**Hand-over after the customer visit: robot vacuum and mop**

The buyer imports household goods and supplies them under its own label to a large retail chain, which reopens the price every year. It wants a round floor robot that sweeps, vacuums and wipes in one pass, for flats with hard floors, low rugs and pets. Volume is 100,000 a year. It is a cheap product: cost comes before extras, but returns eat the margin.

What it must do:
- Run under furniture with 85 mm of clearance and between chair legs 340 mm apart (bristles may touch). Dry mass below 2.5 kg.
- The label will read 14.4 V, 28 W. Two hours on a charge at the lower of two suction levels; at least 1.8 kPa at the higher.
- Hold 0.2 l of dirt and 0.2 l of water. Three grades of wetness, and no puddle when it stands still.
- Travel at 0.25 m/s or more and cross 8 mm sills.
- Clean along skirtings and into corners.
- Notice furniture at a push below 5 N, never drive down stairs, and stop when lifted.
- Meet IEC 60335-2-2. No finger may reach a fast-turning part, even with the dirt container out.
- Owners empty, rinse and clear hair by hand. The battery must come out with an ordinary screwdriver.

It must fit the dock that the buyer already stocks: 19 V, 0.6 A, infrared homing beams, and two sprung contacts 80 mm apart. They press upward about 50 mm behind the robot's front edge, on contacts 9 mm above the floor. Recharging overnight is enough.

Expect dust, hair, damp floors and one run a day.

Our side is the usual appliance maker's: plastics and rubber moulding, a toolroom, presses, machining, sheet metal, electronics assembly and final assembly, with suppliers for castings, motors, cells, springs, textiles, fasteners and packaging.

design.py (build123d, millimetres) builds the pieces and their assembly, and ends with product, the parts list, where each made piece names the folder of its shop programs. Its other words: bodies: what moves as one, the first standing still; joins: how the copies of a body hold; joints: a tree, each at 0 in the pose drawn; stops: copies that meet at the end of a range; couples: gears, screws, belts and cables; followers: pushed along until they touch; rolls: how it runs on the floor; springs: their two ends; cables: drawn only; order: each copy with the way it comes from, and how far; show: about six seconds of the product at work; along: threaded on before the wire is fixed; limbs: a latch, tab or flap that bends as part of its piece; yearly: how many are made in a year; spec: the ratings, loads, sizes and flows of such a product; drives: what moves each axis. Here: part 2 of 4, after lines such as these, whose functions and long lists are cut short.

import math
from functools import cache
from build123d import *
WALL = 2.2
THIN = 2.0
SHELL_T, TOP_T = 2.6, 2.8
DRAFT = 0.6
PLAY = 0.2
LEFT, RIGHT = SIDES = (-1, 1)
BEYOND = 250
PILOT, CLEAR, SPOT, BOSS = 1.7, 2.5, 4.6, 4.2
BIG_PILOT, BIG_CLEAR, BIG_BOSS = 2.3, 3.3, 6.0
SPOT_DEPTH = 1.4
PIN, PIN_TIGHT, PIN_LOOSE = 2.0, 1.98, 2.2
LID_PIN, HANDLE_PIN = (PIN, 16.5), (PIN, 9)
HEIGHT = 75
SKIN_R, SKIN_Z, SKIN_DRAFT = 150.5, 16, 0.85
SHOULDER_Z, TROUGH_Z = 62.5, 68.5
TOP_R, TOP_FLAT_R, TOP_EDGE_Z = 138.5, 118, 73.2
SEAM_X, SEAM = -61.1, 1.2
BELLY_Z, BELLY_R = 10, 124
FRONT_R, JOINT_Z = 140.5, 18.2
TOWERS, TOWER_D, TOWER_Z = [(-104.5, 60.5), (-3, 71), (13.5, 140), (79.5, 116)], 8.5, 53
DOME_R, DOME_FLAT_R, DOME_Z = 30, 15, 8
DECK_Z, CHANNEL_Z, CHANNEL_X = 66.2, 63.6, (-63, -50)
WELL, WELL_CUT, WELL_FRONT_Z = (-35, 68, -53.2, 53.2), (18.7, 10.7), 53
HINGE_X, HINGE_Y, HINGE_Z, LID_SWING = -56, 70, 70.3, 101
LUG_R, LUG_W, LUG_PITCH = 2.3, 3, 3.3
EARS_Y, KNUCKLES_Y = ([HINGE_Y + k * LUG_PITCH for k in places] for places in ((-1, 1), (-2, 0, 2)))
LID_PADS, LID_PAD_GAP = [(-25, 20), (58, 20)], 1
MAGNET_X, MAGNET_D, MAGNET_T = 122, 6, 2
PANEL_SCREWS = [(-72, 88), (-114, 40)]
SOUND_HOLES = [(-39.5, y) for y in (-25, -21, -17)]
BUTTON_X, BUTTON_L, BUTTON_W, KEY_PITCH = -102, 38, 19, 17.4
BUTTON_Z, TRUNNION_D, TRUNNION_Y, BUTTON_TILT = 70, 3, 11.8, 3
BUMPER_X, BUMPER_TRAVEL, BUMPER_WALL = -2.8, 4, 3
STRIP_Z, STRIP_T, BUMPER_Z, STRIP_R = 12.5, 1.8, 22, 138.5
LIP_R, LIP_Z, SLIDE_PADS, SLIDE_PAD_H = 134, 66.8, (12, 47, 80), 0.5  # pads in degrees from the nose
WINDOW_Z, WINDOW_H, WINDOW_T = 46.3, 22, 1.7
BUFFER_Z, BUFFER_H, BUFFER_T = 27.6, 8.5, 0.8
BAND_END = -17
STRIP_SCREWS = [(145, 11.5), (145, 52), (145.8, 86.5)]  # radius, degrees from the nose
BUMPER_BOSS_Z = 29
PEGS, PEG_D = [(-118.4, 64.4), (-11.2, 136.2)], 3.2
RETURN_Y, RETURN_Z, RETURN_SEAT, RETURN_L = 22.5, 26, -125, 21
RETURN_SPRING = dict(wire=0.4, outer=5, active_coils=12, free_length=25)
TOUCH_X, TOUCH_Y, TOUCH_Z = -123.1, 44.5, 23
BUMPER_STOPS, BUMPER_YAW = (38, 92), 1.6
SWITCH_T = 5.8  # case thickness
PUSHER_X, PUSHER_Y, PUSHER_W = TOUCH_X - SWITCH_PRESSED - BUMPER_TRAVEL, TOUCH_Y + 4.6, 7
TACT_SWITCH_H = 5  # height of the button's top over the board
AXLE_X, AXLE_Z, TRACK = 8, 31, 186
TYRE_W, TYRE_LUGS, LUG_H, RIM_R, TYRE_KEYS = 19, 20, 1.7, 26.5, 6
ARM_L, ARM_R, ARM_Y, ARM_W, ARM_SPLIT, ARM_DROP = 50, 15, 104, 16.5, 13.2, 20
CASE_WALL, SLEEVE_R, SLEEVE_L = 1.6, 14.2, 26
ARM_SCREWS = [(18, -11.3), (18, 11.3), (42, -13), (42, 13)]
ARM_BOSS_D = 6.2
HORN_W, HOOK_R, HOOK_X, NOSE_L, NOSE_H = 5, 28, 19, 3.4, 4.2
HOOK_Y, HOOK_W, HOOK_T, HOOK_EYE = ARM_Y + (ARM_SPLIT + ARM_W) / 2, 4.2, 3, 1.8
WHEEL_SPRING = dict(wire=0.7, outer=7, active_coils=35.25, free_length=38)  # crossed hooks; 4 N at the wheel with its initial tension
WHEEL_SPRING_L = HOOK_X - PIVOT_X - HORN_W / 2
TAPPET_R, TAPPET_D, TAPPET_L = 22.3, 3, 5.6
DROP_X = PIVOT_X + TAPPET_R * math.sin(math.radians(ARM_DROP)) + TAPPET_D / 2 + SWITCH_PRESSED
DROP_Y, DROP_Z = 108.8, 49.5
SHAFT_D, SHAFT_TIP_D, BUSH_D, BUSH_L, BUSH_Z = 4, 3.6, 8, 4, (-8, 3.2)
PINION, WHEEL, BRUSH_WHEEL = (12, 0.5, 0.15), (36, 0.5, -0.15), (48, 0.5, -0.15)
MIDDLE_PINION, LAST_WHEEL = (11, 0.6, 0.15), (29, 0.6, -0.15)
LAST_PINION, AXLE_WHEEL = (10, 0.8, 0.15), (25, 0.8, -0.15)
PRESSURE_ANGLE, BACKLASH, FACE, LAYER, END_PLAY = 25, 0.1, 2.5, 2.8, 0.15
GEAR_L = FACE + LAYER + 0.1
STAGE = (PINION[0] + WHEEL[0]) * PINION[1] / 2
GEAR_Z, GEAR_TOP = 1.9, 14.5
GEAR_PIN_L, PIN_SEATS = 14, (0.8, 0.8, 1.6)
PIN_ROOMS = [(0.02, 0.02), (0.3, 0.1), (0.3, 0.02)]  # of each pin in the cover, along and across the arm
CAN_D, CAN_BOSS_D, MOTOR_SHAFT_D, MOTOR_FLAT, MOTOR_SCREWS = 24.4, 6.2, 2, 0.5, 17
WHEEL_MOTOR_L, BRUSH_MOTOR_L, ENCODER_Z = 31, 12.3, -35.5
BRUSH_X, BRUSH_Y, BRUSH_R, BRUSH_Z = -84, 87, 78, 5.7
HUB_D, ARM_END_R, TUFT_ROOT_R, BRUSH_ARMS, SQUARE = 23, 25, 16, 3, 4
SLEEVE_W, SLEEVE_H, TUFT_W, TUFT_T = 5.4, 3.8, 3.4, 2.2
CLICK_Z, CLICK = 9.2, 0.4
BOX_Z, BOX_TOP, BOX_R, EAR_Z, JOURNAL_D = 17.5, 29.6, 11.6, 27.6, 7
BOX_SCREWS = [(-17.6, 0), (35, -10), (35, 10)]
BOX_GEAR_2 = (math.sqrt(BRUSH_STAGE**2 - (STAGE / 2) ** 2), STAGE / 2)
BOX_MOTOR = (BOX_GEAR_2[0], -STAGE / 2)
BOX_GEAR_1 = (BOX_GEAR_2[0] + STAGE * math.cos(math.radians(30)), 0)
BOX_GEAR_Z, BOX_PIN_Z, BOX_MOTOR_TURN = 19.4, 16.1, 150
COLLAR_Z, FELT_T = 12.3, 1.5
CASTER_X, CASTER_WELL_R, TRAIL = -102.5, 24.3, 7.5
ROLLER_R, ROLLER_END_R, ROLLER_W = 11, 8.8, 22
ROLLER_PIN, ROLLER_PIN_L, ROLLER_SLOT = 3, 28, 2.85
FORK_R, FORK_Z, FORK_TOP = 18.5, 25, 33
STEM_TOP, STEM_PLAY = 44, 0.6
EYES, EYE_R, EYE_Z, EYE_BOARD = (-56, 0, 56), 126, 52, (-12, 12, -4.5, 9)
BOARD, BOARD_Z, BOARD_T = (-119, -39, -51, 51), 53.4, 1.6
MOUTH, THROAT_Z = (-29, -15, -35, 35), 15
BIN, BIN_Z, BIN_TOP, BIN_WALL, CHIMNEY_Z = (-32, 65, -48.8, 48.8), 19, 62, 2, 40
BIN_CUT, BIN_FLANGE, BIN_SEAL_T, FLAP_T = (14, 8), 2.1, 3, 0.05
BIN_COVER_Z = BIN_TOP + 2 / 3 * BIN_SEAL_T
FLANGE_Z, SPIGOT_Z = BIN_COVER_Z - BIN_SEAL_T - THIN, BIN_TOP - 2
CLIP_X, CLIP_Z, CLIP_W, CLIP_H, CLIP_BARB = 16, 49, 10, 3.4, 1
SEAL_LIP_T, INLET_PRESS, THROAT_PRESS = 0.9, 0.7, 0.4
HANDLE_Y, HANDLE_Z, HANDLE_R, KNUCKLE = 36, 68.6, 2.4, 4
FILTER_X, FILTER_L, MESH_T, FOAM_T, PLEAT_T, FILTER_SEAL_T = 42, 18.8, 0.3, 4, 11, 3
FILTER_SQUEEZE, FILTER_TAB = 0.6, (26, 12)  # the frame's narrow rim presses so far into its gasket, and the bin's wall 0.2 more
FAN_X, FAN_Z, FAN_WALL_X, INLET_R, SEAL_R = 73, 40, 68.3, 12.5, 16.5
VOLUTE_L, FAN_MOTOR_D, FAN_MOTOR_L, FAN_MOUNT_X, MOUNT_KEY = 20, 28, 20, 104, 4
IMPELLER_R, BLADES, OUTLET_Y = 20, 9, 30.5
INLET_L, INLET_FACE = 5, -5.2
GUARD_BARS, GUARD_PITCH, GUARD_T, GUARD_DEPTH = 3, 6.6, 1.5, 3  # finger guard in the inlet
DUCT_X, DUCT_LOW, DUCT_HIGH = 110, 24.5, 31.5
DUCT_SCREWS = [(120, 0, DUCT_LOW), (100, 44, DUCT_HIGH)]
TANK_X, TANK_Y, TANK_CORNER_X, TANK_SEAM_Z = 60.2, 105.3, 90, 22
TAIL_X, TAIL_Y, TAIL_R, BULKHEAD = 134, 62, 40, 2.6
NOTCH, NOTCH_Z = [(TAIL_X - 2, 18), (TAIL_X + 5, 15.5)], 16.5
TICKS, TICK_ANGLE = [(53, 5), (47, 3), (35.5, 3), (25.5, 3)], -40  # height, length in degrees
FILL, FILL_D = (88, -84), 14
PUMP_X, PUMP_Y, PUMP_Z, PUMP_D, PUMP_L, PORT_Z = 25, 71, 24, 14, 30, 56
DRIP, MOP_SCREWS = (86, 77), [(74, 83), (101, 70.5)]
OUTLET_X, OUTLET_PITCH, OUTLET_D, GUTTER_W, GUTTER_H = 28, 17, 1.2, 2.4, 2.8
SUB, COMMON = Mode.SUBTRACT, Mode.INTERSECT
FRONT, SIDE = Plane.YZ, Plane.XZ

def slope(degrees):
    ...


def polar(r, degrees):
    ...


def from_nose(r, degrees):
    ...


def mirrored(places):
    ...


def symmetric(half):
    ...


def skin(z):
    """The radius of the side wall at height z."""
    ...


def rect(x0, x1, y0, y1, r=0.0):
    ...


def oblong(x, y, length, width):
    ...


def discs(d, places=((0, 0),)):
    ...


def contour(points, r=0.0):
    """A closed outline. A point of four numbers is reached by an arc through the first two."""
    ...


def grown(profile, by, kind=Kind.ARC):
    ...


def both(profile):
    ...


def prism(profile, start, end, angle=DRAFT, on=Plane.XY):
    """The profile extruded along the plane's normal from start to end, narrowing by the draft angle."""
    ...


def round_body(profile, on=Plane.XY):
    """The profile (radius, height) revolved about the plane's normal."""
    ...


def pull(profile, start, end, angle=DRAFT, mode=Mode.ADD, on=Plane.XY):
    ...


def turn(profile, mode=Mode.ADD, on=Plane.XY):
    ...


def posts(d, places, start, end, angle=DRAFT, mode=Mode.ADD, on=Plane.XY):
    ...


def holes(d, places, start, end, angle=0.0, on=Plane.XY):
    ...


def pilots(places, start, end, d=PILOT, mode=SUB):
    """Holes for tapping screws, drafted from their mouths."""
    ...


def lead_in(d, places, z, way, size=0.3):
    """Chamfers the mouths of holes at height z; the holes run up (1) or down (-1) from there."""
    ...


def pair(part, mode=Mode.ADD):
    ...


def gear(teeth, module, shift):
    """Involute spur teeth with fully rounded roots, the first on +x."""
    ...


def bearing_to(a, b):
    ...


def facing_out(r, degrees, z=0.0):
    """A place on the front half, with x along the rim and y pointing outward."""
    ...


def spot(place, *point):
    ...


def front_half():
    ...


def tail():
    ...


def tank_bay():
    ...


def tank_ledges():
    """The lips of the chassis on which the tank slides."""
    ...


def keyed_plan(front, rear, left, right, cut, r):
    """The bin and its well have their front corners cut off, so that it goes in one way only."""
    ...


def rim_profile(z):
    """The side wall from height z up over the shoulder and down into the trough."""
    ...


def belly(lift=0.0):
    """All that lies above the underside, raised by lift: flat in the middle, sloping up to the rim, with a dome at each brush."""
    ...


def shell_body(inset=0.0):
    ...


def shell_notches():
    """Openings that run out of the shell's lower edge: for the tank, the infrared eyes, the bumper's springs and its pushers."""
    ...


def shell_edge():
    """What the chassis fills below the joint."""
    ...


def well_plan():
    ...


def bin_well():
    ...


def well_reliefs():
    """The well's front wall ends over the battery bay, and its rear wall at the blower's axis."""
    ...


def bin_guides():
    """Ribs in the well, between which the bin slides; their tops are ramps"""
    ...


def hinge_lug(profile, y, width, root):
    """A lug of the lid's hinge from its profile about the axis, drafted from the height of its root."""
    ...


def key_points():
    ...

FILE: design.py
@cache
def make_upper_shell():
    under, rear_under = DECK_Z - SHELL_T, TROUGH_Z - SHELL_T
    towers = mirrored(TOWERS)
    stop = BUTTON_Z - 1.5 - (BUTTON_L / 2) * slope(BUTTON_TILT + 2)  # the keys bottom first
    crest = polar(LUG_R, 135)
    ear = [(-LUG_R - 0.1, CHANNEL_Z - 0.5 - HINGE_Z), (-LUG_R, 0), (*crest, 0, LUG_R), (1.5, LUG_R - 0.1), (10, DECK_Z - 0.5 - HINGE_Z), (7, CHANNEL_Z - 0.5 - HINGE_Z)]
    with BuildPart() as well:  # walls round the bin
        pull(grown(well_plan(), THIN), JOINT_Z + 1, rear_under + 0.5, -DRAFT)
        add(well_reliefs(), mode=SUB)
        pull(rect(FAN_WALL_X + 0.3, FAN_WALL_X + 2.5, 0, TAIL_Y - BULKHEAD), rear_under + 0.5, FAN_Z + PLAY / 2)
        pull(rect(FAN_MOUNT_X, FAN_MOUNT_X + 2.4, -21, 21), rear_under + 0.5, FAN_Z + PLAY / 2)
        holes(2 * SEAL_R - PLAY, [(0, FAN_Z)], WELL[1] - 1, FAN_MOUNT_X + 4, on=FRONT)
        add(shell_body(), mode=COMMON)
    with BuildPart() as shell:
        add(shell_body())
        add(shell_body(SHELL_T), mode=SUB)
        add(shell_edge(), mode=SUB)
        add(shell_notches(), mode=SUB)
        add(well.part)
        add(bin_well(), mode=SUB)
        add(bin_guides())
        # channel into which the lid's edge dips, and the hinge ears
        pull(rect(CHANNEL_X[0] - THIN, CHANNEL_X[1] + THIN, -130, 130) & discs(2 * (FRONT_R - WALL)), under + 1, CHANNEL_Z - THIN)
        pull(rect(*CHANNEL_X, -126.8, 126.8), CHANNEL_Z, HEIGHT, -2, SUB)
        for y in EARS_Y:
            pair(hinge_lug(ear, y, LUG_W, CHANNEL_Z - 1))
        holes(PIN_LOOSE, [(HINGE_X, HINGE_Z)], -HINGE_Y - 6, HINGE_Y + 6, on=SIDE)
        # bosses
        posts(BIG_BOSS + 0.3, towers, under + 1, TOWER_Z)
        posts(BIG_BOSS + 0.3, [p for p in towers if p[0] > -10], rear_under + 0.5, under + 1, 0)
        pilots(towers, TOWER_Z, under - 1, BIG_PILOT)
        lead_in(BIG_PILOT, towers, TOWER_Z, 1, 0.5)
        holes(CLEAR, mirrored(PANEL_SCREWS), under - 1, DECK_Z)
        holes(SPOT, mirrored(PANEL_SCREWS), under, DECK_Z - 1.8)
        posts(MAGNET_D + 3.4, [(MAGNET_X, 0)], rear_under + 0.5, TROUGH_Z - MAGNET_T - THIN)
        holes(MAGNET_D + 0.1, [(MAGNET_X, 0)], TROUGH_Z, TROUGH_Z - MAGNET_T - 0.1)
        pull(rect(TANK_X - 2.1, TANK_X - 0.5, PUMP_Y - 2.3, PUMP_Y + 2.3), rear_under + 0.5, PORT_Z + 2.6)  # keeps the air coupling down
        pull(both(rect(-140, TOUCH_X + 0.6, TOUCH_Y - 3.2, TOUCH_Y - 1.4)) & discs(2 * FRONT_R - 3), under + 1, TOUCH_Z + SWITCH_T + PLAY)  # keep the switches on their pegs
        posts(3.4, mirrored([(DROP_X - 1.7, DROP_Y)]), under + 1, DROP_Z + SWITCH_T + PLAY)
        pull(both(sum((facing_out(LIP_R + 3.2, a) * rect(-1.5, 1.5, -2, 2) for a in SLIDE_PADS), Sketch())), DECK_Z, DECK_Z + SLIDE_PAD_H, 0)  # the bumper's lip slides on these
        holes(2, SOUND_HOLES, under - 1, DECK_Z)  # over the buzzer
        # seat of the button
        holes(6, key_points(), under - 1, DECK_Z)
        pull(both(rect(BUTTON_X - 3.2, BUTTON_X + 3.2, TRUNNION_Y - 1, TRUNNION_Y + 1)), DECK_Z, BUTTON_Z)
        holes(TRUNNION_D + PLAY, [(BUTTON_X, BUTTON_Z)], -20, 20, on=SIDE)
        posts(3, [(BUTTON_X + side * (BUTTON_L / 2 - 1), 0) for side in SIDES], DECK_Z, stop)
    return shell.part


@cache
def crown(depth=0.0):
    """All that lies under the top face, lowered by depth: flat, crowned at the edge, with a blister for the finger at the rear."""
    radius = ((TOP_R - TOP_FLAT_R) ** 2 + (HEIGHT - TOP_EDGE_Z) ** 2) / (2 * (HEIGHT - TOP_EDGE_Z))
    top = HEIGHT - depth

    def droop(r):
        return r, top - radius + math.sqrt(radius**2 - (r - TOP_FLAT_R) ** 2)

    with BuildPart() as body:
        turn([(0, top), (TOP_FLAT_R, top), droop(TOP_R) + droop(TOP_R + 4), (BEYOND, droop(TOP_R + 4)[1]), (BEYOND, 0), (0, 0)])
        blister = Plane((TOP_R, 0, top - 30), x_dir=(0, 1, 0), z_dir=(1, 0, slope(1.5)))
        posts(60, [(0, 0)], -30, 45, 0, on=blister)
    return body.part


def top_plate(x0, x1):
    with BuildPart() as plate:
        pull(discs(2 * TOP_R) & rect(x0, x1, -SKIN_R, SKIN_R), TOP_EDGE_Z - 1.7, HEIGHT + 2, 0)
        add(crown(), mode=COMMON)
        add(crown(TOP_T), mode=SUB)
    return plate.part


@cache
def make_top_panel():
    under, edge, screws = HEIGHT - TOP_T + 0.3, SEAM_X - SEAM / 2, mirrored(PANEL_SCREWS)
    ribs = discs(2 * 126) & rect(-SKIN_R, edge - 4, -SKIN_R, SKIN_R)
    with BuildPart() as panel:
        add(top_plate(-SKIN_R, edge))
        add(crown(1.5) & prism(rect(edge - 0.8, edge + 1, -SKIN_R, SKIN_R), DECK_Z, HEIGHT), mode=SUB)  # room for the lid's edge
        pull(ribs - grown(ribs, -1.4) - rect(-SKIN_R, BUTTON_X, -8, 8), under, DECK_Z)
        posts(BOSS + 0.2, screws, under, DECK_Z)
        pilots(screws, DECK_Z, HEIGHT - TOP_T - 0.3)
        pull(both(rect(BUTTON_X - 3.2, BUTTON_X + 3.2, TRUNNION_Y - 0.7, TRUNNION_Y + 0.7)), under, BUTTON_Z + PLAY / 2)
        holes(TRUNNION_D + PLAY, [(BUTTON_X, BUTTON_Z)], -20, 20, on=SIDE)
        pull(oblong(BUTTON_X, 0, BUTTON_L + 0.6, BUTTON_W + 0.4), DECK_Z, HEIGHT, 0, SUB)
    return panel.part


@cache
def make_lid():
    under, edge = HEIGHT - TOP_T + 0.3, SEAM_X + SEAM / 2
    beam = HINGE_X + 12
    ring = discs(2 * 124) & rect(beam + 0.3, SKIN_R, -SKIN_R, SKIN_R)
    root = under - HINGE_Z
    knuckle = [(-LUG_R - 0.1, root), (-LUG_R, 0), (0, -LUG_R, LUG_R, 0), (LUG_R + 0.1, root)]
    gusset = [(0.5, root), (0.6, -2), (4, -3.4), (40, -3.4), (47, -1.4), (90, root)]
    with BuildPart() as lid:
        add(top_plate(edge, SKIN_R))
        pull(contour([(edge - 1, HEIGHT - 1.6), (edge + 1.6, HEIGHT + 1), (edge - 1, HEIGHT + 1)]), -SKIN_R, SKIN_R, 0, SUB, SIDE)  # chamfer at the seam
        # ribs, knuckles and the magnet's boss
        pull(ring - grown(ring, -1.4), under, TROUGH_Z + 2)
        pull(both(rect(beam + 1, 107.5, 57, 58.4)), under, TROUGH_Z + 2)
        pull(rect(beam, beam + 2, -116, 116), under, DECK_Z + 0.5)
        for y in KNUCKLES_Y:
            pair(hinge_lug(knuckle, y, LUG_W, under) + hinge_lug(gusset, y, 2.2, under))
        for y in EARS_Y:
            pull(both(rect(edge - 1, HINGE_X + 2.5, y - LUG_W / 2 - 0.25, y + LUG_W / 2 + 0.25)), DECK_Z, HEIGHT - 1.2, 0, SUB)
        holes(PIN_TIGHT, [(HINGE_X, HINGE_Z)], -HINGE_Y - 10, HINGE_Y + 10, on=SIDE)
        posts(2.8, mirrored(LID_PADS), under, BIN_COVER_Z + THIN + LID_PAD_GAP)  # keep the bin in when the robot is turned over
        posts(MAGNET_D + 2.6, [(MAGNET_X, 0)], under, TROUGH_Z)
        holes(MAGNET_D + 0.1, [(MAGNET_X, 0)], TROUGH_Z, TROUGH_Z + MAGNET_T + 0.1)
        holes(MAGNET_D - 1.6, [(MAGNET_X, 0)], TROUGH_Z, HEIGHT - TOP_T - 0.1)
    return lid.part


@cache
def make_button():
    """One translucent rocker for both keys; its plungers guide the lamps' light."""
    keys, foot = [(x - BUTTON_X, y) for x, y in key_points()], BUTTON_Z - 1.5
    with BuildPart() as button:
        pull(oblong(0, 0, BUTTON_L, BUTTON_W), BUTTON_Z, HEIGHT, 1)
        chamfer(button.edges().group_by(Axis.Z)[-1], 0.3)
        pull(oblong(0, 0, BUTTON_L, BUTTON_W), BUTTON_Z, foot, 1)
        posts(TRUNNION_D, [(0, BUTTON_Z)], -TRUNNION_Y - 1.5, TRUNNION_Y + 1.5, 0, on=SIDE)
        pull(oblong(0, 0, BUTTON_L - 3, BUTTON_W - 3), foot, HEIGHT - THIN, 1, SUB)
        posts(3.4, keys, HEIGHT - 1, BOARD_Z + BOARD_T + TACT_SWITCH_H + 0.21)
    return button.part


# ---------------------------------------------------------------- Bumper

def skin_body(inset, z0=BELLY_Z, z1=SHOULDER_Z):
    return round_body([(0, z0), (skin(z0) - inset, z0), (skin(z1) - inset, z1), (0, z1)])


def band(z, height, depth, play=0.0):
    """A round-ended band about the bumper, from depth under its skin outward."""
    with BuildPart() as body:
        pull(oblong(BAND_END - 100, z, 200 - 2 * play, height - 2 * play), -170, 170, 0, on=SIDE)
        add(skin_body(depth), mode=SUB)
    return body.part


def strip_screws():
    return mirrored([from_nose(r, angle) for r, angle in STRIP_SCREWS])


def screw_columns(d):
    """Bosses of the strip's screws, each tied fully to the wall."""
    return both(sum((facing_out(r, angle) * (discs(d) + rect(-1.3, 1.3, 0, SKIN_R - r - 1.5)) for r, angle in STRIP_SCREWS), Sketch()))


@cache
def make_bumper():
    wall = skin(BUMPER_Z) - BUMPER_WALL
    pad = RETURN_SEAT - RETURN_L - BUMPER_X
    pusher = Pos(PUSHER_X - BUMPER_X, PUSHER_Y) * (rect(-THIN, 0, -PUSHER_W / 2, PUSHER_W / 2) + rect(-15, -1, -1, 1))
    grip = RETURN_SPRING["outer"] - 2 * RETURN_SPRING["wire"] + 0.08
    with BuildPart() as inside:  # bosses, pegs that grip the springs' end coils, and the stiff pushers of the switches
        pull(screw_columns(BOSS + 0.2), BUMPER_BOSS_Z, BUMPER_Z)
        posts(6, [(side * RETURN_Y, RETURN_Z) for side in SIDES], -wall, pad, on=FRONT)
        posts(grip, [(side * RETURN_Y, RETURN_Z) for side in SIDES], pad, pad + 2, on=FRONT)
        posts(grip - 0.05, [(side * RETURN_Y, RETURN_Z) for side in SIDES], pad + 2, pad + 5, 8, on=FRONT)
        pull(both(pusher), BUMPER_BOSS_Z, BUMPER_Z)
        add(skin_body(BUMPER_WALL - 0.5), mode=COMMON)
    with BuildPart() as bumper:
        turn(rim_profile(BUMPER_Z) + [(LIP_R, TROUGH_Z), (LIP_R, LIP_Z), (skin(LIP_Z) - BUMPER_WALL, LIP_Z), (wall, BUMPER_Z)])
        pull(front_half(), BUMPER_Z, HEIGHT + 1, mode=COMMON)
        add(inside.part)
        pilots(strip_screws(), BUMPER_Z, BUMPER_BOSS_Z - 1)
        add(band(WINDOW_Z, WINDOW_H, WINDOW_T), mode=SUB)
        add(band(BUFFER_Z, BUFFER_H, BUFFER_T), mode=SUB)
        for angle in EYES:  # openings behind the window
            y0, y1 = (from_nose(wall, angle + turn_)[1] for turn_ in (-4.5, 4.5))
            pull(rect(y0, y1, WINDOW_Z - 6, WINDOW_Z + 6, 2), -SKIN_R - 1, -60, 0, SUB, FRONT)
        pull(both(rect(CHANNEL_X[0] - BUMPER_X, CHANNEL_X[1] - BUMPER_X, 100, 126.8)), LIP_Z - 1, TROUGH_Z + 1, 0, SUB)  # room for the lid's corners
    return bumper.part


@cache
def make_bumper_strip():
    top, pegs = STRIP_Z + STRIP_T, mirrored(PEGS)
    reliefs = rect(-141, 0, -17.5, 17.5, 2.5) + (discs(2 * 142.4) & both(rect(-57, -16.5, 100, 160)))
    with BuildPart() as strip:
        add(skin_body(0, STRIP_Z, BUMPER_Z))
        holes(2 * (skin(top) - BUMPER_WALL), [(0, 0)], top, BUMPER_Z, -DRAFT)
        pull(discs(2 * STRIP_R) + reliefs, STRIP_Z, top, 0, SUB)
        for x, y in PEGS:  # tabs under the chassis, with the pegs that run in its slots
            pull(both(facing_out(math.hypot(x, y), 180 - bearing_to((0, 0), (x, y))) * rect(-4.5, 4.5, -PEG_D / 2 - 0.1, 8, 1.5)), STRIP_Z, top, 0)
        pull(front_half(), BUMPER_Z, STRIP_Z - 1, -DRAFT, COMMON)
        posts(PEG_D, pegs, top, JOINT_Z - 0.3)
        for y in BUMPER_STOPS:  # ribs that take a knock to the chassis's rim
            rib = rect(-SKIN_R, 0, y - 1.2, y + 1.2) - discs(2 * FRONT_R, [(-BUMPER_X - BUMPER_TRAVEL, 0)])
            pull(both(rib & discs(2 * SKIN_R - 3)), top, JOINT_Z - 0.3)
        pull(screw_columns(BOSS + 0.6), top, BUMPER_Z)
        holes(CLEAR + 0.2, strip_screws(), STRIP_Z, BUMPER_Z, DRAFT)
        holes(SPOT, strip_screws(), STRIP_Z, STRIP_Z + SPOT_DEPTH)
    return strip.part


@cache
def make_window():
    with BuildPart() as window:
        add(band(WINDOW_Z, WINDOW_H, WINDOW_T - 0.04, PLAY))
        add(skin_body(-0.04), mode=COMMON)
    return window.part


@cache
def make_buffer_strip():
    r, low, high = skin(BUFFER_Z) + 0.7, BUFFER_Z - BUFFER_H / 2, BUFFER_Z + BUFFER_H / 2
    with BuildPart() as strip:
        add(band(BUFFER_Z, BUFFER_H, BUFFER_T - 0.04, PLAY))
        turn([(0, low), (r - 0.7, low), (r, BUFFER_Z, r - 0.7, high), (0, high)], COMMON, Plane((-2, 0, 0)))
    return strip.part



def arm_plan(inset=0.0):
    return oblong(ARM_L / 2, 0, ARM_L + 2 * (ARM_R - inset), 2 * (ARM_R - inset))


def arm_outline():
    """The case with the bosses of its rear screws, which stand out of its sides."""
    return arm_plan() + discs(ARM_BOSS_D, ARM_SCREWS[2:])


def arm_pins():
    """Place, underside and top of the three cluster gears."""
    return [((k + 1) * STAGE, GEAR_Z + k * LAYER, GEAR_Z + k * LAYER + GEAR_L if k < 2 else GEAR_TOP) for k in range(3)]


def arm_room(boss):
    """The gears' room, less the screw bosses."""
    return arm_plan(CASE_WALL) - sum((discs(boss, [(x, y)]) + rect(x - boss / 2 + 0.4, x + boss / 2 - 0.4, y, 1.5 * y) for x, y in ARM_SCREWS), Sketch())


def motor_screws():
    return [(0, side * MOTOR_SCREWS / 2) for side in SIDES]


@cache
def make_gearbox():
    """The swing arm: a tub for the gears, with a sleeve round the motor on which it pivots."""
    axle, (outer_bush, inner_bush) = [(ARM_L, 0)], BUSH_Z
    with BuildPart() as case:
        pull(arm_outline(), ARM_SPLIT, 0)
        pull(arm_room(BOSS + 0.2), ARM_SPLIT, CASE_WALL, mode=SUB)
        posts(2 * SLEEVE_R, [(0, 0)], 0, -SLEEVE_L)
        holes(CAN_D + PLAY, [(0, 0)], 0, -SLEEVE_L, -DRAFT)
        posts(BUSH_D + 3.4, axle, 0, outer_bush)
        posts(BUSH_D + 3.4, axle, 1, inner_bush + BUSH_L)
        for (x, under, _), seat in zip(arm_pins(), PIN_SEATS):
            posts(BOSS, [(x, 0)], 1, under - END_PLAY)
            holes(PIN_TIGHT, [(x, 0)], seat, under)
        for z in BUSH_Z:
            holes(BUSH_D - 0.08, axle, z, z + BUSH_L)
        holes(BUSH_D - 1.6, axle, outer_bush, inner_bush, DRAFT)
        for mouth, way in ((outer_bush, 1), (inner_bush + BUSH_L, -1)):  # lead-in of the seats
            holes(BUSH_D + 0.5, axle, mouth, mouth + way * 1.2, 15)
        holes(CAN_BOSS_D + 0.1, [(0, 0)], 0, CASE_WALL)
        holes(2.3, motor_screws(), 0, CASE_WALL)
        pilots(ARM_SCREWS, ARM_SPLIT, 3)
    return case.part

@cache
def make_gearbox_cover(side):
    """Closes the arm, and carries the horn on which the spring pulls."""
    inside, half = GEAR_TOP + 2 * END_PLAY, HORN_W / 2
    horn = rect(-half, half, ARM_R - 1, HOOK_R + 3.5, 0.8) + oblong(half, HOOK_R, 2 * NOSE_L, NOSE_H)
    with BuildPart() as cover:
        pull(arm_outline() + horn, ARM_SPLIT, ARM_W)
        pull(arm_room(SPOT + 1.6), ARM_SPLIT, inside, mode=SUB)
        # a round hole on the first pin locates the cover; slots on the other two take up the shrinkage, and the last one clocks it
        for (x, _, top), seat, (along, across) in zip(arm_pins(), PIN_SEATS, PIN_ROOMS):
            mouth = top + END_PLAY
            posts(BOSS, [(x, 0)], inside + 0.5, mouth)
            pull(oblong(x, 0, PIN + along, PIN + across), top, seat + GEAR_PIN_L + 0.15, 0, SUB)
            pull(oblong(x, 0, PIN + along + 0.6, PIN + across + 0.6), mouth, mouth + 0.4, 45, SUB)  # lead-in
        posts(TAPPET_D, [(0, TAPPET_R)], ARM_SPLIT, ARM_SPLIT - TAPPET_L)  # works the drop switch when the wheel hangs free
        posts(3.6, [(0, 0)], inside + 0.5, GEAR_Z + LAYER + 0.1)  # keeps the pinion on its shaft
        holes(HOOK_EYE, [(half + 0.1, HOOK_R)], ARM_SPLIT, ARM_W)  # eye for the spring's hook
        holes(CLEAR, ARM_SCREWS, ARM_SPLIT, ARM_W)
        holes(SPOT, ARM_SCREWS, ARM_W, ARM_W - 1.9)
        if side == RIGHT:
            mirror(about=SIDE, mode=Mode.REPLACE)
    return cover.part


def d_shaft(less=0.0):
    return discs(MOTOR_SHAFT_D - less) - rect(MOTOR_SHAFT_D / 2 - MOTOR_FLAT - less / 2, 2, -2, 2)


@cache
def make_motor_pinion():
    with BuildPart() as pinion:
        pull(gear(*PINION), 0, LAYER, 0)
        pull(d_shaft(0.06), 0, LAYER, 0, SUB)
    return pinion.part


def cluster(wheel, pinion, length):
    with BuildPart() as cluster_gear:
        pull(gear(*wheel), 0, FACE, 0)
        pull(discs((wheel[0] - 7) * wheel[1]) - discs(5.5), 0, 0.7, 3, SUB)
        pull(gear(*pinion), FACE, length, 0)
        holes(PIN + 0.1, [(0, 0)], 0, length)
        lead_in(PIN + 0.1, [(0, 0)], 0, 1)
    return cluster_gear.part


@cache
def make_cluster_gear():
    return cluster(WHEEL, PINION, GEAR_L)


@cache
def make_middle_cluster_gear():
    return cluster(WHEEL, MIDDLE_PINION, GEAR_L)


@cache
def make_last_cluster_gear():
    return cluster(LAST_WHEEL, LAST_PINION, GEAR_TOP - arm_pins()[2][1])


@cache
def make_axle_gear():
    hub, face = BUSH_Z[1] + BUSH_L + END_PLAY, GEAR_TOP - 4.1
    with BuildPart() as wheel:
        pull(gear(*AXLE_WHEEL), face, GEAR_TOP, 0)
        posts(8, [(0, 0)], face, hub)
        pull(discs(14.5) - discs(8.6), GEAR_TOP, face + WALL, 3, SUB)
        holes(6.4, [(0, 0)], GEAR_TOP, GEAR_TOP - 1.2)
        holes(SHAFT_D - 0.1, [(0, 0)], hub, GEAR_TOP)
    return wheel.part


HUB_FACE = TRACK / 2 - TYRE_W / 2 - ARM_Y
AXLE_STEPS = (HUB_FACE + 0.5, BUSH_Z[0] - 0.4, GEAR_TOP - 1.2, GEAR_TOP)


def headed_pin(steps):
    """A headed pin from (diameter, underside) steps upward from its tip, which is chamfered."""
    (d, tip), *rest = steps
    profile = [(0, tip), (d / 2 - 0.3, tip), (d / 2, tip + 0.5)]
    for next_d, z in rest:
        profile += [(d / 2, z - (0.5 if 0 < next_d - d < 1 else 0)), (next_d / 2, z)]
        d = next_d
    return profile


def hinge_pin_profile(d, length):
    return headed_pin([(d, -length), (1.5 * d, 0), (0, 0.35 * d)])


def hinge_pin(d, length):
    """Knurled under its head"""
    with BuildPart() as pin:
        turn(hinge_pin_profile(d, length))
    return pin.part


@cache
def make_lid_pin():
    return hinge_pin(*LID_PIN)


@cache
def make_handle_pin():
    return hinge_pin(*HANDLE_PIN)


def axle_profile():
    tip, shoulder, head, end = AXLE_STEPS
    return headed_pin([(SHAFT_TIP_D, tip), (SHAFT_D - 0.03, shoulder), (6, head), (0, end)])


@cache
def make_axle():
    """Knurled where the gear and the wheel are pressed on."""
    with BuildPart() as axle:
        turn(axle_profile())
    return axle.part


def tyre_keys(play=0.0):
    with BuildSketch() as keys:
        with PolarLocations(RIM_R, TYRE_KEYS):
            Rectangle(1.8 + play, 2.2 + play)
    return keys.sketch


@cache
def make_wheel_hub():
    boss_end = BUSH_Z[0] - PLAY - HUB_FACE
    with BuildSketch() as spokes:
        with PolarLocations((RIM_R + 2) / 2, TYRE_KEYS, 30):
            Rectangle(RIM_R - 4, 1.3)
    with BuildPart() as hub:
        pull(discs(2 * RIM_R) + tyre_keys(), 0, TYRE_W)
        posts(2 * RIM_R + 3.4, [(0, 0)], 0, -1.2, 0)
        holes(2 * (RIM_R - THIN) - 0.2, [(0, 0)], 0.8, TYRE_W, -DRAFT)
        pull(spokes.sketch, 0.5, 8)
        posts(8, [(0, 0)], 0.5, boss_end)
        holes(SHAFT_TIP_D - 0.05, [(0, 0)], boss_end, 0.3)
        holes(SHAFT_TIP_D + 0.5, [(0, 0)], boss_end, boss_end - 5.5, 3.5)  # lead-in
    return hub.part


@cache
def make_tyre():
    """Two rows of block lugs, half a pitch apart."""
    with BuildPart() as tyre:
        for end, start in ((0, 0), (TYRE_W, 180 / TYRE_LUGS)):
            with BuildSketch() as row:
                with PolarLocations(AXLE_Z - 1, TYRE_LUGS, start):
                    Rectangle(4, 5.4)
                Circle(AXLE_Z, mode=COMMON)
                Circle(AXLE_Z - LUG_H)
            pull(row.sketch, TYRE_W / 2, end)
        pull(discs(2 * RIM_R - 1.1) + tyre_keys(), 0, TYRE_W, mode=SUB)
    return tyre.part


def can_motor(length):
    r = CAN_D / 2
    with BuildPart() as motor:
        turn([(1.05, 1.2), (CAN_BOSS_D / 2, 1.2), (CAN_BOSS_D / 2, 0), (r - 0.6, 0), (r, -0.6), (r, 2 - length), (r - 0.3, 2 - length), (r - 0.3, -length),
              (3, -length), (3, -length - 1), (1.05, -length - 1)])
        holes(2, motor_screws(), 0, -3.5)
        pull(both(rect(-1, 1, 8.8, 9.2)), -length, -length - 2.5, 0)  # terminals
    return motor.part


def motor_shaft(back, front):
    with BuildPart() as shaft:
        posts(MOTOR_SHAFT_D, [(0, 0)], back, 1.4, 0)
        pull(d_shaft(), 1.4, front, 0)
    return shaft.part


@cache
def make_wheel_motor():
    with BuildPart() as motor:
        add(can_motor(WHEEL_MOTOR_L))
    return motor.part


@cache
def make_wheel_motor_shaft():
    return motor_shaft(ENCODER_Z - 2.5, GEAR_Z + LAYER - 0.2)


@cache
def make_encoder_board():
    """Soldered to the motor's terminals: a Hall sensor beside the magnet, and the socket of the wheel's lead."""
    back = -WHEEL_MOTOR_L - 2.5
    with BuildPart() as board:
        pull(discs(23) - discs(7), back, back - 1, 0)
        pull(rect(7.6, 9.2, -2, 2), back - 1, back - 4.5, 0)
        pull(both(rect(-4.5, 4.5, 7.5, 10.5)), back - 1, back - 4.5, 0)
    return board.part


@cache
def make_encoder_magnet():
    with BuildPart() as magnet:
        pull(discs(13) - discs(MOTOR_SHAFT_D - 0.03), ENCODER_Z, ENCODER_Z - 2.5, 0)
    return magnet.part


def spring(sizes, length):
    with BuildPart() as coil:
        pull(discs(sizes["outer"]) - discs(sizes["outer"] - 2 * sizes["wire"]), 0, length, 0)
    return coil.part


@cache
def make_wheel_spring():
    return spring(WHEEL_SPRING, WHEEL_SPRING_L)


@cache
def make_bumper_spring():
    return spring(RETURN_SPRING, RETURN_L)


# ---------------------------------------------------------------- Side brushes

def box_plan(inset=0.0):
    return grown(contour([(-3, 3), (-3, -3), BOX_MOTOR, BOX_GEAR_1, BOX_GEAR_2]), BOX_R - inset)


def box_ears():
    return box_plan() + sum((Pos(x, y) * Rot(0, 0, bearing_to((x, y), (0 if x < 0 else BOX_GEAR_1[0], 0))) * oblong(3, 0, 12, 6) for x, y in BOX_SCREWS), Sketch())


def box_pins():
    """Place and underside of the two cluster gears, which hang pinion down."""
    return [(BOX_GEAR_1, BOX_GEAR_Z + LAYER), (BOX_GEAR_2, BOX_GEAR_Z)]


BRUSH_SHAFT_L = BOX_TOP + THIN - BOX_GEAR_Z - 2 * LAYER - 0.1
BOX_MOTOR_PLACE = Pos(*BOX_MOTOR, BOX_TOP + THIN) * Rot(0, 0, BOX_MOTOR_TURN - 90) * Rot(180, 0, 0)


@cache
def make_brush_case():
    floor, neck = BOX_Z + CASE_WALL, COLLAR_Z + 0.85 * FELT_T
    with BuildPart() as case:
        pull(box_plan(), BOX_TOP, BOX_Z)
        pull(box_ears(), BOX_TOP, EAR_Z)
        pull(box_plan(CASE_WALL), BOX_TOP, floor, mode=SUB)
        posts(JOURNAL_D + 4, [(0, 0)], BOX_GEAR_Z - END_PLAY, neck)
        holes(JOURNAL_D + PLAY, [(0, 0)], BOX_GEAR_Z, neck - 1, DRAFT)
        lead_in(JOURNAL_D + PLAY, [(0, 0)], BOX_GEAR_Z - END_PLAY, -1)
        for place, under in box_pins():
            posts(BOSS, [place], floor - 0.5, under - END_PLAY)
            posts(BOSS + 0.6, [place], BOX_Z, BOX_PIN_Z - 1.2)
            holes(PIN_TIGHT, [place], BOX_PIN_Z, under)
        posts(3.6, [BOX_MOTOR], floor - 0.5, BOX_TOP + THIN - BRUSH_SHAFT_L - 0.3)  # keeps the pinion on its shaft
        holes(CLEAR, BOX_SCREWS, EAR_Z, BOX_TOP)
    return case.part


@cache
def make_brush_case_cover():
    top = BOX_TOP + THIN
    with BuildPart() as cover:
        pull(box_ears(), BOX_TOP, top, 0)
        pull(box_plan(CASE_WALL + PLAY) - box_plan(CASE_WALL + PLAY + 1), BOX_TOP, BOX_TOP - 1.2, 0)
        posts(3.6, [(0, 0)], BOX_TOP, BOX_TOP - 3, 0)  # upper bearing of the brush gear
        for place, under in box_pins():
            posts(BOSS, [place], BOX_TOP, under + GEAR_L + END_PLAY)
            holes(PIN + 0.04, [place], under, BOX_TOP + 0.6)
        holes(CAN_BOSS_D + 0.1, [BOX_MOTOR], BOX_TOP, top)
        screws = [spot(BOX_MOTOR_PLACE, *p) for p in motor_screws()]
        holes(SPOT + 2.4, screws, BOX_TOP - 1.3, BOX_TOP)
        holes(2.3, screws, BOX_TOP, top)
        holes(CLEAR, BOX_SCREWS, BOX_TOP, top)
    return cover.part


def square(less=0.0):
    half = (SQUARE - less) / 2
    return rect(-half, half, -half, half, 0.4)


def click_beads():
    """Two beads in the hub's socket, and the grooves of the square into which they click."""
    flat = SQUARE / 2
    bead = contour([(flat + 0.2, CLICK_Z - 0.8), (flat - CLICK, CLICK_Z - 0.2), (flat - CLICK, CLICK_Z + 0.2), (flat + 0.2, CLICK_Z + 0.8)])
    return [prism(bead, -flat - 0.2, flat + 0.2, 0, FRONT).rotate(Axis.Z, angle) for angle in (0, 180)]


@cache
def make_brush_gear():
    top = BOX_TOP - END_PLAY
    with BuildPart() as wheel:
        pull(gear(*BRUSH_WHEEL), BOX_GEAR_Z, BOX_GEAR_Z + FACE + 0.1, 0)
        pull(discs(20.5) - discs(9), BOX_GEAR_Z + FACE + 0.1, BOX_GEAR_Z + THIN, 3, SUB)
        posts(JOURNAL_D, [(0, 0)], BOX_GEAR_Z, COLLAR_Z - 0.1)
        posts(JOURNAL_D, [(0, 0)], BOX_GEAR_Z, top)
        pull(square(), COLLAR_Z, BRUSH_Z + 1.2)
        chamfer(wheel.edges().group_by(Axis.Z)[0], 0.3)
        add(click_beads(), mode=SUB)
        holes(3.8, [(0, 0)], top, COLLAR_Z + 1.8, DRAFT)
    return wheel.part


@cache
def make_brush_motor():
    with BuildPart() as motor:
        add(can_motor(BRUSH_MOTOR_L))
    return motor.part


@cache
def make_brush_motor_shaft():
    return motor_shaft(-BRUSH_MOTOR_L - 0.5, BRUSH_SHAFT_L)


@cache
def make_felt_washer():
    with BuildPart() as washer:
        pull(discs(JOURNAL_D + 7) - discs(JOURNAL_D), 0, FELT_T, 0)
    return washer.part


def tuft_profile():
    """The tuft from the side: level in its sleeve, then drooping."""
    top, low = BRUSH_Z + TUFT_T / 2, BRUSH_Z - TUFT_T / 2
    return [(TUFT_ROOT_R, low), (ARM_END_R + 2, low), (42, 1.5, 60, 0.1), (BRUSH_R + 1, 0.1), (BRUSH_R + 1, 1.7), (60, 1.8), (42, 3.5, ARM_END_R + 2, top), (TUFT_ROOT_R, top)]


def tuft_plan(strands=1):
    """A fan of bristles that parts into strands toward its tip."""
    width, root, edge = 9.6 / strands, TUFT_W / 2, []
    for k in range(strands):
        y = (k - strands / 2) * width
        edge += [(BRUSH_R, y + 0.2), (BRUSH_R, y + width - 0.2), (38 + 7 * (k % 2), (y + width) * 0.5)]
    return contour([(TUFT_ROOT_R, root), (TUFT_ROOT_R, -root), (ARM_END_R + 2, -root), *edge[:-1], (ARM_END_R + 2, root)])


def tuft(strands):
    with BuildPart() as bristles:
        pull(tuft_plan(strands), 0, DOME_Z, 0)
        pull(contour(tuft_profile()), -10, 10, 0, COMMON, SIDE)
    return bristles.part


@cache
def make_tuft():
    return tuft(7)


def brush_arms():
    return [Rot(0, 0, k * 360 / BRUSH_ARMS) for k in range(BRUSH_ARMS)]


@cache
def make_brush_hub():
    """Its domed underside rides up onto rugs and strips."""
    r, low, top = HUB_D / 2, BRUSH_Z - SLEEVE_H / 2, COLLAR_Z - 0.2
    with BuildPart() as hub:
        turn([(0, low - 0.1), (r / 2, low + 0.2, r - 0.4, low + 1.2), (r, BRUSH_Z), (r - 0.2, DOME_Z - 0.3), (4.4, DOME_Z - 0.3), (4.3, top), (0, top)])
        for arm in brush_arms():
            add(arm * prism(oblong(0, BRUSH_Z, SLEEVE_W, SLEEVE_H), r - 3, ARM_END_R, 0, FRONT))
            add(arm * tuft(1), mode=SUB)
        pull(square(0.1), COLLAR_Z, BRUSH_Z + 0.8, mode=SUB)
        add(click_beads())
    return hub.part


# ---------------------------------------------------------------- Caster

def roller_pocket(wall=0.0):
    return rect(TRAIL - ROLLER_R - 0.8 - wall, TRAIL + ROLLER_R + 0.8 + wall, -ROLLER_W / 2 - 0.5 - wall, ROLLER_W / 2 + 0.5 + wall, 4.5 + wall)


def fork_bowl(inset=0.0):
    r = FORK_R - inset
    return round_body([(0, 7 + inset), (7, 7 + inset), (r - 3.6, 9.6 + 0.8 * inset, r - 0.2, 17), (r, FORK_Z), (0, FORK_Z)])


def roller_seats():
    """The roller's pin clicks into these from below, and is prised out with the roller for cleaning."""
    neck, mouth = ROLLER_SLOT / 2, ROLLER_PIN / 2 + 0.5
    way_in = contour([(-neck, 0), (-neck, -1.2), (-mouth, -4.6), (mouth, -4.6), (neck, -1.2), (neck, 0)])
    return prism(Pos(TRAIL, ROLLER_R) * (discs(ROLLER_PIN) + way_in), -ROLLER_PIN_L / 2 - PLAY, ROLLER_PIN_L / 2 + PLAY, 0, SIDE)


@cache
def make_caster_fork():
    with BuildPart() as fork:
        add(fork_bowl())
        pull(roller_pocket(2.5) + rect(TRAIL - 4, TRAIL + 4, -ROLLER_PIN_L / 2 - 1.7, ROLLER_PIN_L / 2 + 1.7, 1), FORK_Z, 7.4)
        add(fork_bowl(WALL) - prism(roller_pocket(THIN) + rect(TRAIL - ROLLER_R + 2, 30, -30, 30), 7, FORK_Z + 1), mode=SUB)
        pull(both(rect(-4, TRAIL + 1.5, ROLLER_W / 2 + 2, ROLLER_W / 2 + 3.6, 0.6)), FORK_Z, ROLLER_R + 4, 1, SUB)
        posts(SHAFT_D + 4.2, [(0, 0)], FORK_Z - 1, FORK_TOP)
        pull(roller_pocket(), 6, 2 * ROLLER_R + 0.8, mode=SUB)
        holes(SHAFT_D - 0.1, [(0, 0)], FORK_TOP, FORK_Z)  # the stem is pressed down to its floor
        lead_in(SHAFT_D - 0.1, [(0, 0)], FORK_TOP, -1, 0.4)
        add(roller_seats(), mode=SUB)
    return fork.part


@cache
def make_caster_roller():
    half, bore = ROLLER_W / 2, ROLLER_PIN / 2 + 0.1
    with BuildPart() as roller:
        turn([(bore + 0.12, -half), (ROLLER_END_R, -half), (ROLLER_R, 0, ROLLER_END_R, half), (bore + 0.12, half), (bore, 0)])
        for side in SIDES:
            pull(discs(2 * ROLLER_END_R - 2.6) - discs(6.2), side * half, side * 0.7, mode=SUB)
    return roller.part


def stem_profile():
    return headed_pin([(SHAFT_D, FORK_Z), (6.4, STEM_TOP + STEM_PLAY), (0, STEM_TOP + STEM_PLAY + 1.4)])


@cache
def make_caster_stem():
    """Knurled at its tip"""
    with BuildPart() as stem:
        turn(stem_profile())
    return stem.part


# ---------------------------------------------------------------- Bin, filters and blower

def bin_plan(by=0.0):
    plan = keyed_plan(*BIN, BIN_CUT, 4)
    return grown(plan, by) if by else plan


def bin_flare(z):
    return (z - BIN_Z) * slope(DRAFT)


BIN_EDGE = BIN[3] + BIN_FLANGE


@cache
def make_bin():
    floor, wall = BIN_Z + BIN_WALL, BIN[3] - BIN_WALL
    barb = contour([(BIN_EDGE - 1, CLIP_Z), (BIN_EDGE + CLIP_BARB, CLIP_Z), (BIN_EDGE + CLIP_BARB, CLIP_Z + 0.4), (BIN_EDGE - 0.1, CLIP_Z + 2.4), (BIN_EDGE - 1, CLIP_Z + 2.4)])
    with BuildPart() as box:
        pull(bin_plan(), BIN_Z, BIN_TOP, -DRAFT)
        pull(bin_plan(BIN_FLANGE), FLANGE_Z, FLANGE_Z + THIN, 0)  # only the narrow rim above it presses into the seal
        pull(both(rect(CLIP_X - 5, CLIP_X + 5, wall, BIN_EDGE)), FLANGE_Z, CLIP_Z)
        pair(prism(barb, CLIP_X - 4, CLIP_X + 4, 0, FRONT))
        pull(bin_plan(-BIN_WALL), floor, BIN_TOP, -DRAFT, SUB)
        pull(bin_plan(bin_flare(BIN_TOP) - BIN_WALL + 0.8), BIN_TOP, BIN_TOP - 2, 30, SUB)  # lead-in of the cover and the filter
        pull(rect(BIN[0] + 0.5, MOUTH[1] + BIN_WALL, MOUTH[2] - BIN_WALL, MOUTH[3] + BIN_WALL, 0.8), floor - 1, CHIMNEY_Z)
        pull(rect(*MOUTH, 2), BIN_Z, CHIMNEY_Z, mode=SUB)
        pull(both(rect(FILTER_X - 2.6, FILTER_X, wall - 3, wall + 1)), floor - 1, BIN_TOP - 4)  # the filter's gasket presses its frame against these ribs
        pull(contour([(FILTER_X, BIN_TOP - 9), (FILTER_X, BIN_TOP - 3), (FILTER_X - 1.8, BIN_TOP - 3)]), -wall - 0.25, wall + 0.25, 0, SUB, SIDE)
        pull(contour([(BIN[1] - 2.2, BIN_Z - 1), (BIN[1] + 1, BIN_Z - 1), (BIN[1] + 1, BIN_Z + 3.5)]), -60, 60, 0, SUB, SIDE)  # lead-in past the lip of the blower's seal
        holes(2 * INLET_R + 2, [(0, FAN_Z)], BIN[1] - 2, BIN[1] + 2, on=FRONT)
    return box.part


def clip_window():
    """Its lower edge lies under the barb, so that the clip clicks in before the seal is pressed home."""
    return rect(CLIP_X - CLIP_W / 2, CLIP_X + CLIP_W / 2, CLIP_Z - PLAY, CLIP_Z - PLAY + CLIP_H)


@cache
def make_bin_cover():
    top, tab = BIN_COVER_Z + THIN, BIN_EDGE + 0.1
    lug = contour([(CLIP_X - HANDLE_R - 0.1, top - 0.5), (CLIP_X + HANDLE_R + 0.1, top - 0.5), (CLIP_X + HANDLE_R, HANDLE_Z), (CLIP_X, HANDLE_Z + HANDLE_R, CLIP_X - HANDLE_R, HANDLE_Z)])
    spigot = bin_plan(bin_flare(BIN_TOP) - BIN_WALL - PLAY)
    with BuildPart() as cover:
        pull(bin_plan(BIN_FLANGE) + both(rect(CLIP_X - 8, CLIP_X + 8, 0, tab + 1.5)), BIN_COVER_Z, top, 0)
        pull(spigot - grown(spigot, -1.2), BIN_COVER_Z, SPIGOT_Z)  # locates the cover all round, and keeps the filter down
        pull(both(rect(CLIP_X - 8, CLIP_X + 8, tab, tab + 1.5)), BIN_COVER_Z, CLIP_Z - 3)
        pull(clip_window(), -60, 60, 0, SUB, SIDE)
        pair(prism(lug, 0, -HANDLE_Y, 0, SIDE) & prism(rect(0, 2 * CLIP_X, HANDLE_Y - HANDLE_R - PLAY - KNUCKLE, HANDLE_Y - HANDLE_R - PLAY), top - 1, HEIGHT))
        holes(PIN_LOOSE, [(CLIP_X, HANDLE_Z)], -HANDLE_Y, HANDLE_Y, on=SIDE)
    return cover.part


@cache
def make_bin_handle():
    """A bail that lies flat on the cover; its origin is on its axis."""
    reach, rest = 32, HANDLE_Z - BIN_COVER_Z - THIN
    outside = rect(-reach, reach, -HANDLE_Y - KNUCKLE / 2, HANDLE_Y + KNUCKLE / 2, 12)
    with BuildPart() as handle:
        pull((outside - grown(outside, -KNUCKLE)) & rect(-reach, 0, -60, 60), -2, 2, 0)
        pair(prism(discs(2 * HANDLE_R), -HANDLE_Y - KNUCKLE / 2, -HANDLE_Y + KNUCKLE / 2, 0, SIDE))
        for side in SIDES:  # feet, on which it lies either way
            posts(2.6, mirrored([(KNUCKLE / 2 - reach, 16)]), 0, side * rest)
        holes(PIN_TIGHT, [(0, 0)], -60, 60, on=SIDE)
    return handle.part


def gasket(outside, inside, thickness):
    with BuildPart() as ring:
        pull(outside - inside, 0, thickness, 0)
    return ring.part


@cache
def make_bin_seal():
    return gasket(bin_plan(BIN_FLANGE), bin_plan(BIN_FLANGE - 3.1), BIN_SEAL_T)


@cache
def make_throat_gasket():
    """A soft flared lip, 40 Shore A, drawn unbent: about 1 N folds it, so the bin's own weight seats it."""
    mouth, top, flare = rect(*MOUTH, 2), BIN_Z + THROAT_PRESS - THROAT_Z, 30
    with BuildPart() as seal:
        pull(grown(mouth, 3), 0, 1, 0)
        pull(grown(mouth, SEAL_LIP_T / math.cos(math.radians(flare))), 1, top, -flare)
        pull(mouth, 0, 1, 0, SUB)
        pull(mouth, 1, top, -flare, SUB)
    return seal.part


@cache
def make_bin_flap():
    """A film over the chimney, stuck down along its front edge; 35 Pa lift it."""
    with BuildPart() as flap:
        pull(rect(MOUTH[0] - 1.4, MOUTH[1] + 1.2, MOUTH[2] - 1, MOUTH[3] + 1, 1), 0, FLAP_T, 0)
    return flap.part


FILTER_H = SPIGOT_Z - BIN_Z - BIN_WALL - 0.3
FILTER_RIM = Pos(0, 0, FILTER_L) * Rot(2 * DRAFT, 0, 0)


def filter_plan(inset=0.0):
    half, flare = BIN[3] - BIN_WALL - 0.3 - inset, FILTER_H * slope(DRAFT)
    return contour([(-half, inset), (half, inset), (half + flare, FILTER_H - inset), (-half - flare, FILTER_H - inset)], 1)


@cache
def make_filter_frame():
    """A slight wedge, like the slot between the bin's ribs and its wall. A finger draws it by the tab."""
    width, reach = FILTER_TAB
    with BuildSketch() as openings:
        with Locations((0, FILTER_H / 2)):
            with GridLocations(22, 18, 4, 2):
                RectangleRounded(20, 16, 1.5)
    with BuildPart() as frame:
        pull(filter_plan(), FILTER_L, 0)
        pull(filter_plan(), FILTER_L, FILTER_L + 1, 0)
        split(bisect_by=Plane(FILTER_RIM), keep=Keep.BOTTOM)
        pull(filter_plan(1.5), FILTER_L + 1, 1.5, mode=SUB)
        pull(openings.sketch, 0, 2, 0, SUB)
        pull(rect(-width / 2, width / 2, FILTER_H - 2.2, FILTER_H - 0.3, 0.5), 0, -reach)
    return frame.part


@cache
def make_filter_gasket():
    return gasket(filter_plan(0.2), filter_plan(0.4 + FILTER_SEAL_T), FILTER_SEAL_T)


@cache
def make_filter_mesh():
    with BuildPart() as mesh:
        pull(filter_plan(1.8), 0, MESH_T, 0)
    return mesh.part


@cache
def make_filter_foam():
    with BuildPart() as foam:
        pull(filter_plan(1.6), 0, FOAM_T, 0)
    return foam.part


@cache
def make_pleated_filter():
    pleats, half = 18, BIN[3] - BIN_WALL - 2.2
    folds = [(half * (k / pleats - 1), 0.4 if k % 2 else PLEAT_T - 1.4) for k in range(2 * pleats + 1)]
    with BuildPart() as element:
        pull(filter_plan(1.55) - filter_plan(2.8), 0, PLEAT_T, 0)
        pull(contour(folds + [(x, z + 1.2) for x, z in reversed(folds)]), -2.2, 2.2 - FILTER_H, 0, on=SIDE)
    return element.part


def volute(wall=0.0):
    r = IMPELLER_R + wall
    scroll = [polar(r + 1, -30), polar(r + 1.6, 30) + polar(r + 2.2, 90), polar(r + 2.8, 135) + polar(r + 3.4, 180), polar(r + 4, 225) + polar(r + 4.6, 270)]
    return contour(scroll + [(OUTLET_Y + 1.5 - wall, -r - 4.6), (OUTLET_Y + 1.5 - wall, polar(r + 1, -30)[1] - 3 + 2.4 * wall)])


@cache
def make_blower():
    """A bought brushless blower, along z from its inlet face. Bars across the inlet keep fingers off the impeller while the bin is out."""
    r, end = FAN_MOTOR_D / 2, VOLUTE_L + FAN_MOTOR_L
    with BuildSketch() as guard:
        with GridLocations(GUARD_PITCH, 0, GUARD_BARS, 1):
            Rectangle(GUARD_T, 2 * INLET_R + 2)
        Circle(INLET_R + 1, mode=COMMON)
    with BuildPart() as blower:
        pull(volute(1.5), 0, VOLUTE_L, 0)
        posts(2 * INLET_R + 3, [(0, 0)], 0, -INLET_L, 0)
        turn([(0, VOLUTE_L), (r + 3, VOLUTE_L), (r + 3, VOLUTE_L + 3), (r, VOLUTE_L + 3), (r, end - 1), (r - 1, end), (0, end)])
        pull(volute(), 1.5, VOLUTE_L - 1.5, 0, SUB)
        holes(2 * INLET_R, [(0, 0)], -INLET_L, 2)
        pull(guard.sketch, -INLET_L, GUARD_DEPTH - INLET_L, 0)
        holes(3.1, [(0, 0)], 2, end - 2)
    return blower.part


@cache
def make_impeller():
    blade = contour([polar(10, 0), polar(15, 22) + polar(IMPELLER_R, 38), polar(IMPELLER_R, 41), polar(15, 26) + polar(10, 5)])
    with BuildPart() as impeller:
        turn([(0, 9), (3, 10), (5, 15, 10, 16.5), (IMPELLER_R, 16.5), (IMPELLER_R, 17.7), (1.5, 17.7), (1.5, VOLUTE_L + FAN_MOTOR_L - 2.2), (0, VOLUTE_L + FAN_MOTOR_L - 2.2)])
        with PolarLocations(0, BLADES):
            add(prism(blade, 3, 17, 0))
        pull(discs(2 * IMPELLER_R) - discs(2 * INLET_R), 2.2, 3.2, 0)
    return impeller.part


@cache
def make_inlet_seal():
    """Carries the blower's inlet in the wall. Its soft lip, 40 Shore A and drawn unbent, lies on the bin with about 2 N, and suction presses it on."""
    wall, bore, tip = FAN_WALL_X + 2.4 - FAN_X, INLET_R + 1.2, BIN[1] + bin_flare(FAN_Z) - INLET_PRESS - FAN_X
    lip = [(bore + 1.5 * SEAL_LIP_T, INLET_FACE), (SEAL_R + 1.1, tip + 0.7 * SEAL_LIP_T), (SEAL_R + 0.4, tip), (bore, INLET_FACE)]
    with BuildPart() as seal:
        turn([(bore, 0), (SEAL_R + 3, 0), (SEAL_R + 3, wall), (SEAL_R, wall), (SEAL_R, INLET_FACE), *lip])
    return seal.part


def duct_body(inset=0.0):
    """Low behind the motor, and rising to the blower's outlet."""
    edge = inset + BULKHEAD + 0.4
    plan = grown(tail(), -edge) & contour([(DUCT_X + inset, -45 + inset), (140, -45 + inset), (140, 70), (FAN_X - 1.5 + inset, 70), (FAN_X - 1.5 + inset, OUTLET_Y + PLAY + inset), (DUCT_X + inset, OUTLET_Y + PLAY + inset)])
    low, high = DUCT_LOW - inset, DUCT_HIGH - inset
    with BuildPart() as body:
        pull(plan, BELLY_Z, DUCT_HIGH + 1)
        pull(contour([(-70, 0), (70, 0), (70, high), (OUTLET_Y - 1, high), (12, low), (-70, low)]), FAN_X - 9, 150, 0, COMMON, FRONT)
    return body.part


@cache
def make_exhaust_duct():
    """A hood on the floor, which leads the air from the blower to the slots under the tail."""
    mouth = contour([(FAN_X + 1.3, BELLY_Z), (FAN_X + VOLUTE_L - 1.3, BELLY_Z), (FAN_X + VOLUTE_L - 1.5, DUCT_HIGH - 3.5), (FAN_X + 1.5, DUCT_HIGH - 3.5)])
    with BuildPart() as duct:
        add(duct_body())
        add(duct_body(THIN), mode=SUB)
        add(belly(WALL + 0.1), mode=COMMON)
        pull(mouth, -OUTLET_Y, -OUTLET_Y - 4, 0, SUB, SIDE)
        for x, y, z in DUCT_SCREWS:
            holes(CLEAR, [(x, y)], z, z - THIN)
    return duct.part


@cache
def make_blower_mount():
    with BuildPart() as mount:
        pull(discs(2 * SEAL_R + 0.4) + rect(-MOUNT_KEY / 2, MOUNT_KEY / 2, -SEAL_R - 2.4, 0) - discs(FAN_MOTOR_D - 0.6), -3, 5.4, 0)
    return mount.part


# ---------------------------------------------------------------- Water

def tank_plan():
    return grown(tank_bay(), -0.4) & discs(2 * skin(TANK_SEAM_Z)) & rect(TANK_X + 1.3, 200, -200, 200)


def tank_room(inset=THIN):
    return grown(tank_plan(), -inset)


@cache
def make_tank():
    roof, well = SHOULDER_Z - THIN, SHOULDER_Z - 3
    with BuildPart() as ticks:
        for z, length in TICKS:
            with BuildSketch(Rot(0, 0, TICK_ANGLE) * SIDE):
                with Locations((skin(z) + 0.8, z)):
                    Rectangle(2, 0.7)
            revolve(axis=Axis.Z, revolution_arc=length)
    with BuildPart() as tank:
        pull(tank_plan(), TANK_SEAM_Z, SHOULDER_Z, SKIN_DRAFT)
        pull(tank_room(), TANK_SEAM_Z, roof, SKIN_DRAFT, SUB)
        posts(FILL_D + 13, [FILL], roof + 0.5, well - THIN)  # sunk filler
        holes(FILL_D + 9.4, [FILL], SHOULDER_Z, well, 2)
        holes(FILL_D, [FILL], well - THIN, well)
        holes(6, [(PUMP_Y, PORT_Z)], TANK_X, TANK_X + 6, on=FRONT)  # air port
        add(ticks.part, mode=SUB)
    return tank.part

@cache
def make_tank_base():
    floor, rebate, notch = BELLY_Z + WALL, BELLY_Z + WALL + 0.1, contour(symmetric(NOTCH))
    with BuildPart() as room:
        pull(tank_room(THIN + 1.1), TANK_SEAM_Z + 2, BELLY_Z)
        add(belly(WALL), mode=COMMON)
        pull(grown(tank_ledges(), WALL + 0.4), BELLY_Z - 1, rebate + THIN, mode=SUB)
        pull(grown(notch, WALL), BELLY_Z - 1, NOTCH_Z + THIN, mode=SUB)
    with BuildPart() as grip:
        for k in range(3):
            r = TAIL_X + 7 + 2.4 * k
            pull((discs(2 * r + 2) - discs(2 * r)) & rect(0, 200, 2 * k - 25, 25 - 2 * k), BELLY_Z, SKIN_Z, 0)
        add(belly(-1.3), mode=COMMON)
    with BuildPart() as base:
        pull(tank_plan(), TANK_SEAM_Z, BELLY_Z - 1)
        add(belly(), mode=COMMON)
        add(grip.part)
        pull(tank_room(THIN + 0.1), TANK_SEAM_Z, TANK_SEAM_Z + 2, 1)  # tongue of the welded seam
        add(room.part, mode=SUB)
        pull(grown(tank_ledges(), 0.4), BELLY_Z - 1, rebate, 0, SUB)
        pull(notch, BELLY_Z, NOTCH_Z, mode=SUB)  # fingertips hook in here to draw the tank
        posts(BOSS + 0.3, mirrored(MOP_SCREWS), floor - 1, BELLY_Z + 7.5)
        pilots(mirrored(MOP_SCREWS), BELLY_Z - 0.1, BELLY_Z + 6)
        holes(5, mirrored([DRIP]), BELLY_Z - 1, floor)
    return base.part


def drip_outlets():
    return mirrored([(OUTLET_X, (k + 0.5) * OUTLET_PITCH) for k in range(4)])


def gutters(wall=0.0):
    """From under each valve a gutter forks twice, so that the ways to its four outlets along the pad's front are equally long."""
    half, pitch, fork_x = GUTTER_W / 2 + wall, OUTLET_PITCH, OUTLET_X + 8
    runs = [(DRIP[0], DRIP[0], 2 * pitch, DRIP[1]), (fork_x, DRIP[0], 2 * pitch, 2 * pitch), (fork_x, fork_x, pitch, 3 * pitch)]
    for y in (pitch, 3 * pitch):
        runs += [(OUTLET_X, fork_x, y, y), (OUTLET_X, OUTLET_X, y - pitch / 2, y + pitch / 2)]
    return both(sum((rect(x0 - half, x1 + half, y0 - half, y1 + half) for x0, x1, y0, y1 in runs), discs(7.5 + 2 * wall, [DRIP])))
